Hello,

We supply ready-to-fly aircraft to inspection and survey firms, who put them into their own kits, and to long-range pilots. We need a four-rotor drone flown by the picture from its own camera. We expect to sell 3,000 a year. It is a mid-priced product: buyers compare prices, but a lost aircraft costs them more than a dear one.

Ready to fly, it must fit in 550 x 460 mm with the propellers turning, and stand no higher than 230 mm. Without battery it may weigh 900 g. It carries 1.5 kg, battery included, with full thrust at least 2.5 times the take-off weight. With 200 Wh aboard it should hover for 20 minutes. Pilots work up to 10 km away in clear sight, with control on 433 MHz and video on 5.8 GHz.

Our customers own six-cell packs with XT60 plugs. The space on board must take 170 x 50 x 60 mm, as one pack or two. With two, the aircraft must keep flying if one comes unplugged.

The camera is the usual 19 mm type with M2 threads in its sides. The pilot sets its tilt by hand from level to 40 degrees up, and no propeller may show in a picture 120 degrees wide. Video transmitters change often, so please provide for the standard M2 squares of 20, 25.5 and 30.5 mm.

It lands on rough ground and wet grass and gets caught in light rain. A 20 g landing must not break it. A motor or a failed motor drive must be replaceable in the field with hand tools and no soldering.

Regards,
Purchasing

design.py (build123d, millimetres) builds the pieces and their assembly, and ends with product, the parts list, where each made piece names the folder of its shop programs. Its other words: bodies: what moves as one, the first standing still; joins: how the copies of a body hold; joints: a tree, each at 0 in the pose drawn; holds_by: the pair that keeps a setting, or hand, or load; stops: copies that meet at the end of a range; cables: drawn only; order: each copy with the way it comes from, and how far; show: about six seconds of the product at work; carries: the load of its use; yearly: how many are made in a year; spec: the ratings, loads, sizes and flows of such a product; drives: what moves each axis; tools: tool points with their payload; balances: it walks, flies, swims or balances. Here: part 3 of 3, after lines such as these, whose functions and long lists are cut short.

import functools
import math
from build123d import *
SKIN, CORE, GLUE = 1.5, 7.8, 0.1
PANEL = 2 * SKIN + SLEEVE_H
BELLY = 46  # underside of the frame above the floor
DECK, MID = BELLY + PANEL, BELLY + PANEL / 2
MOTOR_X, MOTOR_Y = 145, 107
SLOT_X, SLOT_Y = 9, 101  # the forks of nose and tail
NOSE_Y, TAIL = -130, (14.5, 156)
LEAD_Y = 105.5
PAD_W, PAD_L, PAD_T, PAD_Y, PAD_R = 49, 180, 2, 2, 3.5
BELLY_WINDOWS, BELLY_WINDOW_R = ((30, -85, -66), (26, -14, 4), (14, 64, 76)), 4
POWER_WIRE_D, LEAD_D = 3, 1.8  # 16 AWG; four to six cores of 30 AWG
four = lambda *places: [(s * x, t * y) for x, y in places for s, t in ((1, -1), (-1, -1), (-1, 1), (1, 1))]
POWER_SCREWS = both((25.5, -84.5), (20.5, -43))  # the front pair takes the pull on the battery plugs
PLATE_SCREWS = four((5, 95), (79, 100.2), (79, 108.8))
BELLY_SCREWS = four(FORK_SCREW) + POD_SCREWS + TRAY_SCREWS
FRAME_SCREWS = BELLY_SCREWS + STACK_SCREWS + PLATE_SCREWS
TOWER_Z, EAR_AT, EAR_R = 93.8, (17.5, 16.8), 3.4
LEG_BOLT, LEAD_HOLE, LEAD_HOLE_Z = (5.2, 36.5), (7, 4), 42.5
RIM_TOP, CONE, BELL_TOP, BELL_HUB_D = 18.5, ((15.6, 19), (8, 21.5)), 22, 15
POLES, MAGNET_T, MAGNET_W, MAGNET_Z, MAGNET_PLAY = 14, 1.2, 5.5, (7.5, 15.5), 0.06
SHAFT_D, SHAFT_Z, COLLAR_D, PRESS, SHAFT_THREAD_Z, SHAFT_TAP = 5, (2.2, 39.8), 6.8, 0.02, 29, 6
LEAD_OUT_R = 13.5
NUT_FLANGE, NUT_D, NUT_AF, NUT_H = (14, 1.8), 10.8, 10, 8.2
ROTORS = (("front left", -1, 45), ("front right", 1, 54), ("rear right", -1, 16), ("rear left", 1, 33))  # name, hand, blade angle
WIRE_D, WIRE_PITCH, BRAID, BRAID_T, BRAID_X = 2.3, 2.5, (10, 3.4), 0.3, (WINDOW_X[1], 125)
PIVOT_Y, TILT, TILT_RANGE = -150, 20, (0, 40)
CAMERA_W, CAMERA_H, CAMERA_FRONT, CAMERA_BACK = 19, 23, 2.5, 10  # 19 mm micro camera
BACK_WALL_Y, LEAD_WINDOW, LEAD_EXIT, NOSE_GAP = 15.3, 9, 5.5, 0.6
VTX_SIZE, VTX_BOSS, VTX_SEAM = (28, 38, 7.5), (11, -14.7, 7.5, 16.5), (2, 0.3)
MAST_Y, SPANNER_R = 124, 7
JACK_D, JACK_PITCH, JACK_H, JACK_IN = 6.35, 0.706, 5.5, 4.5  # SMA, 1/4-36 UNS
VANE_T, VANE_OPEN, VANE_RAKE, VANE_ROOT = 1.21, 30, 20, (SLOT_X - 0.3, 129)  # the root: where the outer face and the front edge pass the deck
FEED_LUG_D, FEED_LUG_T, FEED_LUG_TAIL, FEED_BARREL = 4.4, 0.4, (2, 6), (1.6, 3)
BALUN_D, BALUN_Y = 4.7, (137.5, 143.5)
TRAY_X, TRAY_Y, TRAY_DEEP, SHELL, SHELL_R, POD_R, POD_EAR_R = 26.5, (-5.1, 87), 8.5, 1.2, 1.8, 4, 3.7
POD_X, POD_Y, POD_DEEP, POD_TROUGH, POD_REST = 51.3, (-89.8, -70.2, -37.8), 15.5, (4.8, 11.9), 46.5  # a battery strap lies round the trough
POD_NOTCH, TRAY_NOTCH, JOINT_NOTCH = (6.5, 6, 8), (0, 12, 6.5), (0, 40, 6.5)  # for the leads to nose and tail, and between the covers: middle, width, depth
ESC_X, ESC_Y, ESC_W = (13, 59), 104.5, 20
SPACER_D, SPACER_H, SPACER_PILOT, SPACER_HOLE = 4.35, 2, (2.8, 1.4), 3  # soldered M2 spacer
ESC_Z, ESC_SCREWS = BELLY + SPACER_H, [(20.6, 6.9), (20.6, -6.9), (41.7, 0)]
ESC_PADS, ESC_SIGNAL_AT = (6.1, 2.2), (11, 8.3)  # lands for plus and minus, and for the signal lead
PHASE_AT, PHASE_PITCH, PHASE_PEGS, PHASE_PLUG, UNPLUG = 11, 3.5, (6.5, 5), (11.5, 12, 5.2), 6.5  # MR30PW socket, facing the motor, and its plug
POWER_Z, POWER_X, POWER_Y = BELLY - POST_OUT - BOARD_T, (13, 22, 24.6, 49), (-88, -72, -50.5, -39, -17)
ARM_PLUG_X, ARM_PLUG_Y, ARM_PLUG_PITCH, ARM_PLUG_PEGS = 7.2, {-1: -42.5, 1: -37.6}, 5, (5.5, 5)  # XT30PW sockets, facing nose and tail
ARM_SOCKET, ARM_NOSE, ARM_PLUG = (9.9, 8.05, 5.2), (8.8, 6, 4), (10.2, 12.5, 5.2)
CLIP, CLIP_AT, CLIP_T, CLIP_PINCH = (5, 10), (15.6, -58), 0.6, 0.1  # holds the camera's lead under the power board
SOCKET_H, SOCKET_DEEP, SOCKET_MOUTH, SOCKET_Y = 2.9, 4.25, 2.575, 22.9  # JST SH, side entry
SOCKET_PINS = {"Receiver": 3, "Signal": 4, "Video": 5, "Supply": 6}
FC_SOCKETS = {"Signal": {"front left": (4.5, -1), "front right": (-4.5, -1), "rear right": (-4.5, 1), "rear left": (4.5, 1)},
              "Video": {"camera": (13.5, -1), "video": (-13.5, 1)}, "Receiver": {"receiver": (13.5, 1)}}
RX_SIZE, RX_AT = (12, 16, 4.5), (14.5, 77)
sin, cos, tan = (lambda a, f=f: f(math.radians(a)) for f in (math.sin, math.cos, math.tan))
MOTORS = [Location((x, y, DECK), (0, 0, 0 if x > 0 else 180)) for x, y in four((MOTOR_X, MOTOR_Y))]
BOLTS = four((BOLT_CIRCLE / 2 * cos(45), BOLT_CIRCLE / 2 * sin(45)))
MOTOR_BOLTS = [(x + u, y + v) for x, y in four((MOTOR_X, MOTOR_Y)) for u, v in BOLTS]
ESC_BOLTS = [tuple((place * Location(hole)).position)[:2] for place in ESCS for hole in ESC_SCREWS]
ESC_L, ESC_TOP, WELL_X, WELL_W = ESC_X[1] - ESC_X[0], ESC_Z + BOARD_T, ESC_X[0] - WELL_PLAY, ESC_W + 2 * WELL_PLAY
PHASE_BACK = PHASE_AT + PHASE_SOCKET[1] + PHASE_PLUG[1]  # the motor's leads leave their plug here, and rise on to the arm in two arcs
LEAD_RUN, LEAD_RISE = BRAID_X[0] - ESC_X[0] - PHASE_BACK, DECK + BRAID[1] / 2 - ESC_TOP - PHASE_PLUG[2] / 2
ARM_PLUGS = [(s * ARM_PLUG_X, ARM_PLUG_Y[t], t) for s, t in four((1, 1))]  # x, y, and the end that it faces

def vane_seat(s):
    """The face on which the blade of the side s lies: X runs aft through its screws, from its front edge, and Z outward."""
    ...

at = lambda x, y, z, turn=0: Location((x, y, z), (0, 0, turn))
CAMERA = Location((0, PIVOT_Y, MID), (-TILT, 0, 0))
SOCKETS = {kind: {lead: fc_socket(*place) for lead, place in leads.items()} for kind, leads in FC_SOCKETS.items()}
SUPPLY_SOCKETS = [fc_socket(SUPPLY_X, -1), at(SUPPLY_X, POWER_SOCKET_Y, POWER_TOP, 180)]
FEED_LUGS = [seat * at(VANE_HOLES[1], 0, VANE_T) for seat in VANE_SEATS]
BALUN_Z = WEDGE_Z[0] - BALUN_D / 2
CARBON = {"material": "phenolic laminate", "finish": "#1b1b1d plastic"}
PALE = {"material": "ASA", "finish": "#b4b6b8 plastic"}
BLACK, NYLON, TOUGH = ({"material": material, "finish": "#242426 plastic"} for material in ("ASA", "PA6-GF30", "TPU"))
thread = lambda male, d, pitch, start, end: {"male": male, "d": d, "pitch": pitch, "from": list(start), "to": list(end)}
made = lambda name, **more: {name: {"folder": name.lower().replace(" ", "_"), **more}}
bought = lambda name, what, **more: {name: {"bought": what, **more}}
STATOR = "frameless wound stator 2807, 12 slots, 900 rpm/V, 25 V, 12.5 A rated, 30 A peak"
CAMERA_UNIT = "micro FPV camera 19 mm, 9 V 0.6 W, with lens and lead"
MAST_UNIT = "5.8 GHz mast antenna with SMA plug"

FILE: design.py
PROPELLER = "three-blade propeller 8 x 4.5 inch for a 5 mm shaft, balanced"
XT60 = "XT60 board plug, male, with guard collar, 60 A"
PIECES = {
    **made("Top skin", **CARBON), **made("Bottom skin", **CARBON), **made("Core", **PALE),
    **made("Leg skin", **CARBON), **made("Leg core", **PALE), **made("Tower skin", **CARBON), **made("Tower core", **PALE),
    **made("Crush sleeve", material="aluminium 6061-T6", finish="aluminium"), **made("Board post", material="aluminium 6061-T6", finish="aluminium"),
    **made("Battery pad", material="rubber EPDM", finish="#606062 rubber"), **made("Pad cushion", material="foam", finish="#2e2e30 rubber"),
    **made("Gap pad", material="silicone", finish="#8fb4d8 rubber"),  # filled to conduct heat
    **made("Arm plate", material="aluminium 5052-H32", finish="#26262a anodised aluminium"),
    **made("Motor base", material="aluminium 6061-T6", finish="#26262a anodised aluminium"),
    **made("Bell cap", material="aluminium 7075-T6", finish="polished aluminium"),
    **made("Flux ring", material="free-cutting steel 11SMnPb30", finish="#1e1e1e paint"),
    **made("Shaft", material="stainless steel 303", finish="stainless steel", threads=[thread(True, SHAFT_D, 0.8, (0, 0, SHAFT_Z[1]), (0, 0, SHAFT_THREAD_Z))]),
    **made("Propeller washer", material="aluminium 5052-H32", finish="#2aa5d8 anodised aluminium"),
    **made("Pivot washer", material="aluminium 6061-T6", finish="#d01e18 anodised aluminium"),
    **made("Camera bracket", **TOUGH), **made("Antenna block", **NYLON), **made("Power pod", **BLACK), **made("Belly tray", **BLACK),
    **made("Lead cover", material="ASA", finish="#f01810 plastic"),
    **made("Blade antenna", material="aluminium 6061-T6", finish="#303032 anodised aluminium"),
    **made("Speed controller", material="FR4", finish="#141414 plastic"), **made("Power board", material="FR4", finish="#141414 plastic"),
    **made("Flight controller", material="FR4", finish="#141414 plastic"),
    **bought("Stator stack", STATOR, material="electrical steel M270-35A", finish="#2f5a3c paint", grams=14.5),
    **bought("Winding", STATOR, material="copper", finish="copper", grams=8.5),
    **bought("Lead-out", STATOR, material="PVC", finish="#1a1a1a plastic", grams=0.4),
    **bought("Magnet", "arc magnet N52SH, 8 x 5.5 x 1.2", material="neodymium", finish="nickel", grams=0.4),
    **bought("Bearing outer ring", "BEARING 685"), **bought("Bearing inner ring", "BEARING 685"),
    **bought("Shaft O-ring", "ORING 5x1"), **bought("Shaft washer", "ISO7089 M3"), **bought("Shaft screw", "ISO7380 M3x5"),
    **bought("Propeller CW", f"clockwise {PROPELLER}", material="PA6-GF30", finish="#2c2c2e plastic", grams=10),
    **bought("Propeller CCW", f"anticlockwise {PROPELLER}", material="PA6-GF30", finish="#2c2c2e plastic", grams=10),
    **bought("Propeller nut", "flanged propeller lock nut M5, 10 across flats, nylon insert", material="aluminium 7075-T6", finish="polished aluminium", grams=1.8,
             threads=[thread(False, SHAFT_D, 0.8, (0, 0, 0), (0, 0, NUT_H))]),
    **bought("Motor screw", "ISO7380 M3x16", finish="blackened steel"), **bought("Plate screw", "ISO7380 M3x8", finish="blackened steel"),
    **bought("Frame screw", "ISO7380 M3x8", finish="blackened steel"), **bought("Stack screw", "ISO7380 M3x12", finish="blackened steel"),
    **bought("Leg screw", "ISO7380 M3x8", finish="blackened steel"), **bought("Power board screw", "ISO7380 M3x8", finish="blackened steel"),
    **bought("Frame insert", "INSERT M3x4"), **bought("Leg insert", "INSERT M3x4"), **bought("Tower insert", "INSERT M2x3"), **bought("Blade insert", "INSERT M2x3"),
    **bought("Pivot screw", "ISO4762 M2x10", finish="stainless steel"), **bought("Transmitter screw", "ISO4762 M2x16", finish="stainless steel"),
    **bought("Wave washer", "DIN137 M2"), **bought("Controller screw", "ISO7045 M2x4", finish="blackened steel"), **bought("Blade screw", "ISO7045 M2x4", finish="blackened steel"),
    **bought("Skid", "self-adhesive rubber bumper 8 x 5", material="rubber EPDM", finish="black rubber", grams=0.3),
    **bought("Front strap", "hook-and-loop battery strap 16 x 350", material="fabric", finish="#202020 fabric", grams=7, flexible=True),
    **bought("Rear strap", "hook-and-loop battery strap 16 x 350", material="fabric", finish="#202020 fabric", grams=7, flexible=True),
    **bought("Wire strap", "hook-and-loop strap 12 x 300", material="fabric", finish="#202020 fabric", grams=2, flexible=True),
    **bought("Pack label", "printed vinyl label 24 x 7: max 0.1 V per cell between packs", material="PVC", finish="#f0d020 plastic", grams=0.05),
    **bought("Lead braid", "flat braided sleeving 10 mm", material="fabric", finish="#202020 fabric", grams=0.4),
    **bought("Arm tie", "cable tie 3.6 x 100", material="PA6", finish="#333335 plastic", grams=0.4, flexible=True),
    **bought("Camera body", CAMERA_UNIT, material="ABS", finish="#d8261c plastic", grams=6,
             threads=[thread(False, 2, 0.4, (s * CAMERA_W / 2, 0, 0), (s * (CAMERA_W / 2 - 4.5), 0, 0)) for s in (1, -1)]),
    **bought("Camera lens", CAMERA_UNIT, material="ABS", finish="#161616 plastic", grams=4),
    **bought("Lens glass", CAMERA_UNIT, material="glass", finish="#c4c4d0 plastic", grams=0.8),
    **bought("Video transmitter", "5.8 GHz video transmitter, 9 V 4 W, 25 mW until armed, in a finned case, with lead", material="aluminium 6061-T6", finish="#d81e14 anodised aluminium", grams=18,
             threads=[thread(True, JACK_D, JACK_PITCH, (0, VTX_BOSS[2] + JACK_H, SLOT_Y + PANEL - MAST_Y), (0, VTX_BOSS[2], SLOT_Y + PANEL - MAST_Y))]),
    **bought("Mast plug", MAST_UNIT, material="brass C360", finish="gold", grams=2.8, threads=[thread(False, JACK_D, JACK_PITCH, (0, 0, 0), (0, 0, JACK_IN))]),
    **bought("Mast antenna", MAST_UNIT, material="ABS", finish="#343436 plastic", grams=6),
    **bought("Receiver", "433 MHz control receiver, 5 V 0.5 W, sleeved, with lead", material="PVC", finish="#1c3f8f plastic", grams=1.5),
    **bought("Link light pipe", "light pipe 2.8 x 8.5", material="acrylic", finish="#f08a28 plastic", grams=0.1),
    **bought("Arm light pipe", "light pipe 2.8 x 8.5", material="acrylic", finish="#1448c0 plastic", grams=0.1),
    **bought("Balun", "sleeved balun 433 MHz, 50 to 12.5 ohm, on coaxial lead", material="PVC", finish="#1a1a1a plastic", grams=0.5),
    **bought("Feed lug", "tinned ring lug M2", material="copper", finish="tin", grams=0.1),
    **bought("Controller spacer", "solder-on spacer M2 x 2, WA-SMSI 9774020243", material="mild steel S235", finish="tin", grams=0.2,
             threads=[thread(False, 2, 0.4, (0, 0, -SPACER_H), (0, 0, SPACER_PILOT[1]))]),
    **bought("Arm socket", "XT30PW board socket, female, 30 A peak", material="PA6", finish="#f6c410 plastic", grams=1.2),
    **bought("Arm plug", "XT30U cable plug, male, 30 A peak", material="PA6", finish="#f6c410 plastic", grams=0.9),
    **bought("Motor socket", "MR30PW board socket, three poles, female, 30 A peak", material="PA6", finish="#1a1a1a plastic", grams=1.6),
    **bought("Motor plug", "MR30 cable plug, three poles, male, 30 A peak", material="PA6", finish="#1a1a1a plastic", grams=1.2),
    **bought("Lead clip", "self-adhesive wire clip for 2 mm", material="PA6", finish="white plastic", grams=0.1),
    **bought("Battery plug", XT60, material="PA6", finish="#f6c410 plastic", grams=2.2), **bought("Battery pin", XT60, material="brass C360", finish="gold", grams=1.2),
    **bought("Capacitor", "solid polymer capacitor 220 uF 35 V, 18 milliohm, 4 A ripple, 8 x 11.5", material="aluminium 1050-H14", finish="aluminium", grams=0.9),
    **bought("Capacitor bedding", "neutral-cure silicone adhesive", material="silicone", finish="white rubber", grams=0.15),
    **bought("Grommet", "silicone board grommet M3", material="silicone", finish="#e0d020 rubber", grams=0.1),
}
for kind, pins in SOCKET_PINS.items():
    PIECES |= bought(f"{kind} socket", f"JST SH socket SM0{pins}B-SRSS-TB", material="PA6", finish="#ece6d4 plastic", grams=0.1)
    PIECES |= bought(f"{kind} plug", f"JST SH plug SHR-0{pins}V-S", material="PA6", finish="white plastic", grams=0.05)


def copies(name, count, first=1):
    return [f"{name}-{first + k}" for k in range(count)]


def share(name, count, k):
    """The copies that belong to unit k (from 1), where each unit has count of them."""
    return copies(name, count, count * (k - 1) + 1)


def propeller_of(k):
    return f"Propeller {'CCW' if ROTORS[k - 1][1] > 0 else 'CW'}-{(k + 1) // 2}"

def put(names, way=None, travel=30):
    return {"put": [names] if isinstance(names, str) else names, **({"from": list(way), "travel": travel} if way else {})}


ABOVE, BELOW, AHEAD, BEHIND, LEFT, RIGHT = (0, 0, 1), (0, 0, -1), (0, -1, 0), (0, 1, 0), (1, 0, 0), (-1, 0, 0)
ARMS = (1, 2, 3, 4)
CAMERA_PARTS = ["Camera body-1", "Camera lens-1", "Lens glass-1"]
FRAME_INSERTS, BONDED_IN = copies("Frame insert", len(FRAME_SCREWS)), copies("Crush sleeve", len(MOTOR_BOLTS)) + copies("Board post", len(POWER_SCREWS))
INSERTS = {"Core-1": FRAME_INSERTS, "Leg core-1": share("Leg insert", 2, 1), "Tower core-1": share("Leg insert", 2, 2) + copies("Tower insert", 4), "Antenna block-1": copies("Blade insert", 4)}
FC_SOCKET_COPIES = [piece for kind, leads in FC_SOCKETS.items() for piece in copies(f"{kind} socket", len(leads))] + ["Supply socket-1"]
BODIES = {"frame": ["Bottom skin-1"], "camera": CAMERA_PARTS + copies("Pivot screw", 2)}
JOINS = [["Core-1", skin, "glue"] for skin in ("Bottom skin-1", "Top skin-1")]
JOINS += [[piece, "Core-1", "glue"] for piece in BONDED_IN + ["Arm light pipe-1"]]
JOINS += [[piece, holder, "press"] for holder, inserts in INSERTS.items() for piece in inserts]  # knurled and melted in
JOINS += [[f"{plate} skin-{k}", f"{plate} core-1", "glue"] for plate in ("Leg", "Tower") for k in (1, 2)]
JOINS += [["Battery pad-1", "Pad cushion-1", "glue"], ["Pad cushion-1", "Top skin-1", "glue"], ["Link light pipe-1", "Belly tray-1", "glue"], ["Balun-1", "Antenna block-1", "glue"]]
JOINS += [["Front strap-1", "Top skin-1", "tie"], ["Rear strap-1", "Top skin-1", "tie"], ["Wire strap-1", "Battery pad-1", "glue"]]
JOINS += [[piece, "Top skin-1", "glue"] for piece in copies("Pack label", 2)]
JOINS += [["Receiver-1", "Bottom skin-1", "glue"], ["Lead clip-1", "Power board-1", "glue"]]  # double-sided tape
JOINS += [[piece, "Camera lens-1", "glue"] for piece in ("Camera body-1", "Lens glass-1")]  # the lens is screwed in and locked at focus by its maker
JOINS += [[piece, "Power board-1", "solder"] for piece in copies("Battery pin", 4) + copies("Arm socket", 4) + ["Supply socket-2"]]
JOINS += [[piece, f"Battery plug-{k}", "press"] for k in (1, 2) for piece in share("Battery pin", 2, k)]  # moulded in by the plug's maker
JOINS += [[piece, "Flight controller-1", "solder"] for piece in FC_SOCKET_COPIES]
JOINS += [[f"{kind} plug-{k + 1}", f"{kind} socket-{k + 1}", "press"]  # plugged in by hand and held by friction
          for kind, count in (*((kind, len(leads)) for kind, leads in FC_SOCKETS.items()), ("Supply", 2), ("Arm", 4), ("Motor", 4)) for k in range(count)]
LOCKED = [*zip(copies("Frame screw", len(BELLY_SCREWS)) + copies("Stack screw", 4) + copies("Plate screw", len(PLATE_SCREWS)), FRAME_INSERTS),
          *zip(copies("Blade screw", 4), copies("Blade insert", 4)), *zip(copies("Power board screw", 4), copies("Board post", 4)),
          *zip(copies("Leg screw", 4), copies("Leg insert", 4)), *zip(copies("Transmitter screw", 4), copies("Tower insert", 4)),
          *zip(copies("Controller screw", len(ESC_BOLTS)), copies("Controller spacer", len(ESC_BOLTS))),
          *zip(copies("Shaft screw", 4), copies("Shaft", 4)), *((piece, "Camera body-1") for piece in copies("Pivot screw", 2)),
          *((piece, f"Motor base-{k}") for k in ARMS for piece in share("Motor screw", len(BOLTS), k))]
JOINS += [[*pair, "glue"] for pair in LOCKED]  # a removable thread lock that is safe on plastics
for k, (name, _, _) in zip(ARMS, ROTORS):
    BODIES[f"{name} rotor"] = [f"{piece}-{k}" for piece in ("Bell cap", "Flux ring", "Shaft", "Shaft O-ring", "Shaft washer", "Shaft screw", "Propeller washer", "Propeller nut")] + [
        propeller_of(k), *share("Magnet", POLES, k), *share("Bearing inner ring", 2, k)]
    JOINS += [[f"Stator stack-{k}", f"Motor base-{k}", "glue"], [f"Shaft-{k}", f"Bell cap-{k}", "press"], [f"Flux ring-{k}", f"Bell cap-{k}", "glue"],
              *([piece, f"Flux ring-{k}", "glue"] for piece in share("Magnet", POLES, k)),
              *([piece, f"Motor base-{k}", "press"] for piece in share("Bearing outer ring", 2, k)),
              *([piece, f"Speed controller-{k}", "solder"] for piece in (*share("Controller spacer", len(ESC_SCREWS), k), *share("Capacitor", 2, k), f"Motor socket-{k}")),
              *([f"Capacitor bedding-{k}", piece, "glue"] for piece in (*share("Capacitor", 2, k), f"Arm plate-{(k + 1) // 2}")),
              [f"Lead cover-{k}", f"Motor plug-{k}", "glue"], [f"Gap pad-{k}", f"Arm plate-{(k + 1) // 2}", "glue"],
              [f"Arm tie-{k}", "Top skin-1", "tie"], [f"Arm tie-{k}", f"Lead braid-{k}", "tie"], [f"Skid-{k}", "Bottom skin-1", "glue"]]


def motor_steps(k):
    """When its glue has cured, the bell is balanced to G6.3 with putty under the spokes. Its shaft slides through the bearings by hand."""
    lower, upper = ([f"Bearing outer ring-{n}", f"Bearing inner ring-{n}"] for n in (2 * k - 1, 2 * k))
    bell = [put(f"Shaft-{k}"), put(f"Bell cap-{k}", ABOVE), put(f"Flux ring-{k}", BELOW), put(share("Magnet", POLES, k), BELOW)]
    return {"group": f"motor {k}", "steps": [
        put(f"Motor base-{k}"), put(upper, ABOVE), put(lower, BELOW), put([f"Stator stack-{k}", f"Winding-{k}", f"Lead-out-{k}"], ABOVE),
        {"group": f"bell {k}", "steps": bell}, put(f"@bell {k}", ABOVE), *(put(f"{piece}-{k}", BELOW) for piece in ("Shaft O-ring", "Shaft washer", "Shaft screw"))]}


def built(name, way, travel, *steps):
    """A group that is built aside and then brought in."""
    return [{"group": name, "steps": list(steps)}, put(f"@{name}", way, travel)]


def vane_steps(k):
    out = tuple(vane_seat((1, -1)[k - 1]).z_dir)
    return [put(pieces, out) for pieces in (share("Blade insert", 2, k), f"Blade antenna-{k}", f"Feed lug-{k}", share("Blade screw", 2, k))]


def plate_steps(name, way):
    """A core takes its inserts from that side, and is bonded between its skins."""
    return [put(f"{name} core-1"), put(INSERTS[f"{name} core-1"], way), put(f"{name} skin-1", BEHIND), put(f"{name} skin-2", AHEAD)]


def arm_plate_steps(k):
    """Two speed controllers, whose leads and plugs were soldered on at the bench, go on their plate."""
    controllers = (built(f"controller {n}", ABOVE, 20, put(f"Speed controller-{n}"), put(share("Controller spacer", len(ESC_SCREWS), n), BELOW),
                         put([f"Motor socket-{n}", *share("Capacitor", 2, n)], ABOVE)) for n in (2 * k - 1, 2 * k))
    return built(f"arm plate {k}", BELOW, 30, put(f"Arm plate-{k}"), put(share("Gap pad", 2, k) + share("Capacitor bedding", 2, k), ABOVE), *sum(controllers, []),
                 put(share("Controller screw", 2 * len(ESC_SCREWS), k), BELOW))


def motor_plug_steps(k):
    """The plug, soldered to the motor's leads at the bench, is lowered into the window by its cover and slid on to the socket."""
    outward = math.copysign(UNPLUG, MOTORS[k - 1].position.X)
    return [{"group": f"motor plug {k}", "steps": [put(f"Motor plug-{k}"), put(f"Lead cover-{k}", ABOVE)]}, {"put": [f"@motor plug {k}"], "path": [[outward, 0, 0], [0, 0, 20]]}]


ORDER = [
    put("Core-1"), put(FRAME_INSERTS, BELOW), put("Bottom skin-1", BELOW), put(BONDED_IN, ABOVE), put("Top skin-1", ABOVE), put("Arm light pipe-1", AHEAD),
    # As each plate goes up, a cord draws its plugs through the cable way and out of the belly's windows
    *arm_plate_steps(1), *arm_plate_steps(2), put(copies("Plate screw", len(PLATE_SCREWS)), BELOW),
    *(step for k in ARMS for step in (motor_steps(k), put(f"@motor {k}", ABOVE))), put(copies("Motor screw", len(MOTOR_BOLTS)), BELOW),
    *(step for k in ARMS for step in motor_plug_steps(k)), put(copies("Lead braid", 4), ABOVE), {"put": copies("Arm tie", 4), "in_place": "tied"},
    # Nose and tail are built with their leads threaded through the leg plates, and pushed home in the forks
    *built("nose", AHEAD, 60, put("Camera bracket-1"), *built("legs", BEHIND, 50, *plate_steps("Leg", AHEAD)), put(share("Leg screw", 2, 1), AHEAD),
           put(CAMERA_PARTS, AHEAD), put("Pivot washer-1", LEFT), put("Pivot washer-2", RIGHT),
           put("Wave washer-1", LEFT), put("Wave washer-2", RIGHT), put("Pivot screw-1", LEFT), put("Pivot screw-2", RIGHT)),
    *built("tail", BEHIND, 80, put("Antenna block-1"), put("Balun-1", BELOW), *vane_steps(1), *vane_steps(2),
           *built("tower", AHEAD, 50, *plate_steps("Tower", BEHIND), put("Video transmitter-1", BEHIND), put(copies("Transmitter screw", 4), BEHIND)), put(share("Leg screw", 2, 2), BEHIND)),
    put(share("Frame screw", 4, 1), BELOW),
    # The boards go on the open belly, where every socket is in reach; the covers come last
    *built("power board", BELOW, 30, put("Power board-1"), put("Supply socket-2", ABOVE), put(copies("Arm socket", 4), BELOW), put("Lead clip-1", BELOW),
           *(put([f"Battery plug-{k}", *share("Battery pin", 2, k)], ABOVE) for k in (1, 2)), put("Supply plug-2", BEHIND, 10)),
    put(copies("Power board screw", 4), BELOW), put(share("Arm plug", 2, 1), AHEAD, 10), put(share("Arm plug", 2, 2), BEHIND, 10),
    *built("flight controller", BELOW, 30, put("Flight controller-1"), put(FC_SOCKET_COPIES, BELOW), put(copies("Grommet", 4), BELOW, 10)),
    put(copies("Stack screw", 4), BELOW),
    *(put([f"{kind} plug-{k}" for kind, leads in FC_SOCKETS.items() for k, (_, side) in enumerate(leads.values(), 1) if side == end], (0, end, 0), 8) for end in (-1, 1)),
    put("Supply plug-1", AHEAD, 8),
    put("Receiver-1", BELOW), put("Power pod-1", BELOW), *built("tray", BELOW, 30, put("Belly tray-1"), put("Link light pipe-1", ABOVE)),
    put(copies("Frame screw", 8, 5), BELOW),
    put(["Mast plug-1", "Mast antenna-1"], ABOVE), put("Pad cushion-1", ABOVE), put("Battery pad-1", ABOVE), put("Wire strap-1", ABOVE), put(copies("Pack label", 2), ABOVE), put(copies("Skid", 4), BELOW),
    {"put": ["Front strap-1", "Rear strap-1"], "in_place": "tied"},
    put([propeller_of(k) for k in ARMS], ABOVE), put(copies("Propeller washer", 4), ABOVE), put(copies("Propeller nut", 4), ABOVE),
]


CORE_D, FEED_D, TAIL_D = 0.7, 1.2, 0.8  # one core of 30 AWG; 50 ohm coaxial; the balun's tails
ROOF, FLOOR = DECK - SKIN - 0.05, BELLY + SKIN + 0.3  # what leads lie under and on in the cable way


def spot(where, way, body="frame"):
    return [body, [round(v, 3) for v in where], [round(v, 4) for v in Vector(*way).normalized()]]


def run(way, *places):
    """Points of a cable that heads the same way at each place, and swings from one to the next in two arcs."""
    way, points = Vector(*way), [spot(places[0], way)]
    for a, b in zip(places, places[1:]):
        step = Vector(*b) - Vector(*a)
        if step.cross(way).length > 0.3:
            points.append(spot(Vector(*a) + step / 2, step.normalized() * 2 * step.normalized().dot(way) - way))
        points.append(spot(b, way))
    return points


def trail(way, *places):
    """Points of a cable that sets out along way, and goes from each place to the next in one arc."""
    way, points = Vector(*way), [spot(places[0], way)]
    for a, b in zip(places, places[1:]):
        chord = (Vector(*b) - Vector(*a)).normalized()
        way = chord * 2 * chord.dot(way) - way
        points.append(spot(b, way))
    return points


def cable(d, finish, points):
    return {"d": d, "finish": finish, "through": points}


plug_back = lambda place: tuple((place * Location((0, -SOCKET_MOUTH - 2, SOCKET_H / 2))).position)
(_, _, FRONT_WINDOW), (_, MIDDLE_FRONT, MIDDLE_REAR), (_, _, REAR_WINDOW) = BELLY_WINDOWS
FAN, FAN_R = 54, 6  # the signal leads turn so far toward their arms
CABLES = []
for (s, t), (name, _, _), (plug_x, plug_y, _) in zip(four((1, 1)), ROTORS, ARM_PLUGS):
    lie = DECK + BRAID[1] / 2
    for k in (-1, 0, 1):
        CABLES.append(cable(WIRE_D, "black rubber", run((-s, 0, 0), (s * (MOTOR_X - LEAD_OUT_R), t * MOTOR_Y + k * WIRE_PITCH, lie), *((s * x, t * LEAD_Y + k * WIRE_PITCH, lie) for x in BRAID_X[::-1]),
                                                        (s * (ESC_X[0] + PHASE_BACK), t * ESC_Y + k * PHASE_PITCH, lie - LEAD_RISE))))
    # The supply wires rise from their plug through a window. One passes over the other, where the plug has its plus inboard.
    back, low, high = plug_y + t * (ARM_SOCKET[1] + ARM_PLUG[1]), POWER_Z - ARM_PLUG[2] / 2, ESC_TOP + POWER_WIRE_D / 2
    for minus, (pad, finish) in enumerate(zip(ESC_PADS, ("#c81e18 rubber", "black rubber"))):
        pin, x = plug_x + t * (minus - 0.5) * ARM_PLUG_PITCH, s * (ESC_X[0] + pad)
        if t > 0:
            lane, top = s * (9.2, 4.7)[minus], ROOF - POWER_WIRE_D / 2
            passing = (top, FLOOR + POWER_WIRE_D / 2)[minus]
            way = [(pin, MIDDLE_REAR - 2, top), (pin, MIDDLE_REAR, top), (0.95 * pin, 17, passing), (lane, 35, passing), (lane, 48, MID), (lane, (68, 74)[minus], MID), (x, (96, 99)[minus], high)]
        else:
            way = [(s * 6, -81, high), (x, -100.5, high)] if minus else [(pin, back - 3.5, low), (s * 12.5, -84.5, high + 0.5), (x, -99, high)]
        CABLES.append(cable(POWER_WIRE_D, finish, run((0, t, 0), (pin, back, low), *way, (x, t * ESC_Y, high))))
    # The signal lead rises through a window, and lies under the top skin until it has crossed the supply wires
    x, top, land = s * LEAD_D / 2, ROOF - LEAD_D / 2, (s * (ESC_X[0] + ESC_SIGNAL_AT[0]), t * (ESC_Y - ESC_SIGNAL_AT[1]), ESC_TOP + LEAD_D / 2)
    turn = Vector(x + s * FAN_R * (1 - cos(FAN)), t * (REAR_WINDOW + FAN_R * sin(FAN)), top)
    risen = (REAR_WINDOW - 1.5,) if t > 0 else (MIDDLE_FRONT + 1.5, FRONT_WINDOW)
    CABLES.append(cable(LEAD_D, "white rubber", run((0, t, 0), plug_back(SOCKETS["Signal"][name]), *((x, y, top) for y in risen))
                        + trail((0, t, 0), (x, t * REAR_WINDOW, top), turn, turn + Vector(s * sin(FAN), t * cos(FAN), 0) * 18.5, land)))
CABLES.append(cable(LEAD_D, "#c81e18 rubber", run(BEHIND, plug_back(SUPPLY_SOCKETS[1]), (-16.5, -5, 43), plug_back(SUPPLY_SOCKETS[0]))))
# The camera's lead passes under the power board and through its clip. Ahead of that it lies in a double S, from which it draws as the camera tilts.
clipped = POWER_Z - CLIP_T - LEAD_D / 2
CABLES.append(cable(LEAD_D, "black rubber", run(AHEAD, plug_back(SOCKETS["Video"]["camera"]), (CLIP_AT[0], TRAY_Y[0] - 2, 41.5), *((CLIP_AT[0], y, clipped) for y in (POWER_Y[4], CLIP_AT[1], POWER_Y[1])),
                                                (POD_NOTCH[0], POD_Y[0] + 2, clipped), (0, -100, LEAD_HOLE_Z), (0, -SLOT_Y - PANEL - 1, LEAD_HOLE_Z), (0, NOSE_Y, MID))
                    + [spot((CAMERA * Location((0, CAMERA_BACK, LEAD_EXIT))).position, (0, -cos(TILT), sin(TILT)), "camera")]))
tower_back, upper, lower = SLOT_Y + PANEL, LEAD_HOLE_Z + 0.7, LEAD_HOLE_Z - 1.2
CABLES.append(cable(LEAD_D, "black rubber", run(BEHIND, plug_back(SOCKETS["Video"]["video"]), (0, TRAY_Y[1], upper), (0, tower_back, upper))
                    + run(ABOVE, (0, tower_back + 5.5, upper + 5.5), (0, tower_back + 5.5, TOWER_Z - VTX_SIZE[1] / 2))))
for pin, finish in zip((-1, 0, 1), ("#c81e18 rubber", "black rubber", "white rubber")):  # the receiver's lead is three loose cores
    x, y, z = plug_back(SOCKETS["Receiver"]["receiver"])
    CABLES.append(cable(CORE_D, finish, run(BEHIND, (x + pin, y, z), (x + pin, RX_AT[1] - RX_SIZE[1] / 2, BELLY - 3.4))))
CABLES.append(cable(FEED_D, "black rubber", [spot((RX_AT[0] - RX_SIZE[0] / 2, RX_AT[1] + 2, BELLY - 3.4), RIGHT)]
                    + run(BEHIND, (3.5, RX_AT[1] + 7, BELLY - 3.4), (0, 96, lower), (0, VANE_ROOT[1] - 4, lower), (0, BALUN_Y[0], BALUN_Z))))
for s, lug in zip((1, -1), FEED_LUGS):  # each of the balun's tails turns back to a lug
    start, barrel = Vector(s * 0.8, BALUN_Y[1], BALUN_Z), (lug * at(FEED_LUG_TAIL[1], 0, (FEED_LUG_T + FEED_BARREL[0]) / 2)).position
    level_with = Vector(start.X, barrel.Y, start.Z)
    CABLES.append(cable(TAIL_D, "black rubber", trail(BEHIND, start, level_with, (level_with + barrel) / 2 + (0, (barrel - level_with).length / 2, 0), barrel)))

VOLTS, PEAK_AMPS = 25.2, 30  # each motor
RATED, PEAK, RPM = 0.13, 0.3, 17000  # N m at 12.5 A and at the peak current, from 900 rpm/V
product = {
    "name": "Long-range FPV quadcopter",
    "yearly": 3000,
    "pieces": PIECES,
    "bodies": BODIES,
    "joins": JOINS,
    "joints": [*({"name": name, "type": "hinge", "on": "frame", "moves": f"{name} rotor", "at": [x, y, DECK + BELL_TOP], "axis": [0, 0, hand]}
                 for (name, hand, _), (x, y) in zip(ROTORS, four((MOTOR_X, MOTOR_Y)))),
               {"name": "camera tilt", "type": "hinge", "on": "frame", "moves": "camera", "at": [0, PIVOT_Y, MID], "axis": [-1, 0, 0],
                "range": [end - TILT for end in TILT_RANGE], "holds_by": ["Camera bracket-1", "Camera body-1"]}],  # set by hand, held by friction
    "stops": [{"joint": "camera tilt", "at": end - TILT, "between": ["Camera body-1", "Camera bracket-1"]} for end in TILT_RANGE],
    "drives": [{"joint": name, "by": [f"Stator stack-{k}", f"Flux ring-{k}"], "rated": RATED, "peak": PEAK, "speed": 6 * RPM} for k, (name, _, _) in zip(ARMS, ROTORS)],
    "tools": [{"on": "Battery pad-1", "at": [0, 0, DECK + PAD_T], "payload_kg": 1.5}],
    "carries": [{"on": ["Battery pad-1"], "newtons": 15}],
    "balances": True,  # it flies
    # Rails. The pilot straps on the battery; arming is by radio, and unplugging the battery is the only stop circuit. The motors have no fuse, as on any aircraft of this kind.
    #   22.2 V (25.2 full), one bus for all four arms, 50 A rated and 120 A peak. Either XT60 (60 A, more in bursts) feeds it alone from a six-cell pack, and the spare one is then capped;
    #     two packs, charged to within 0.1 V a cell, share the load, and either carries on if the other's plug lets go.
    #   9 V, 1 A: video converter on the power board, with its own fuse and a resettable one in its output; camera and video transmitter.
    #   5 V, 0.5 A: flight converter on the power board, with its own fuse; flight controller, receiver, and the pads for GPS and buzzer.
    #   3.3 V, 0.15 A: regulator on the flight controller, for its processor and sensors. USB feeds it through a diode, and reaches neither converter.
    # Each motor: three 18 AWG leads with an MR30 plug to its speed controller, which measures its current in a shunt and holds it to 30 A. That has two 220 uF capacitors,
    #   a pair of 16 AWG wires with an XT30 plug to the power board, and a four-core lead (ground, DShot, telemetry, current) to the flight controller. Back-EMF stands in for an encoder, and braking is electrical.
    # Camera and video transmitter: a five-pole plug each, with one pin-out (9 V, ground, video, control, ground). Receiver: three poles (5 V, ground, serial). Power board to flight controller: six.
    # Blades: the legs of the receiver's V dipole, fed by coaxial cable through a balun. Blade, lug and tail together are about a quarter wave (173 mm) long.
    "cables": CABLES,
    "order": ORDER,
    "show": [{"move": {"camera tilt": TILT_RANGE[0] - TILT}, "seconds": 0.8},
             {"move": {name: 360 for name, _, _ in ROTORS}, "seconds": 1.2},
             {"move": {**{name: 2520 for name, _, _ in ROTORS}, "camera tilt": TILT_RANGE[1] - TILT}, "seconds": 3, "steady": True},
             {"move": {**{name: 2880 for name, _, _ in ROTORS}, "camera tilt": 0}, "seconds": 1}],
    "spec": {"grams": 800,
             "volts": VOLTS,
             "loads": [{"on": f"Bell cap-{k}", "newtons": 18, "way": [0, 0, 1], "at": [x, y, DECK + BELL_TOP]} for k, (x, y) in zip(ARMS, four((MOTOR_X, MOTOR_Y)))]},
}
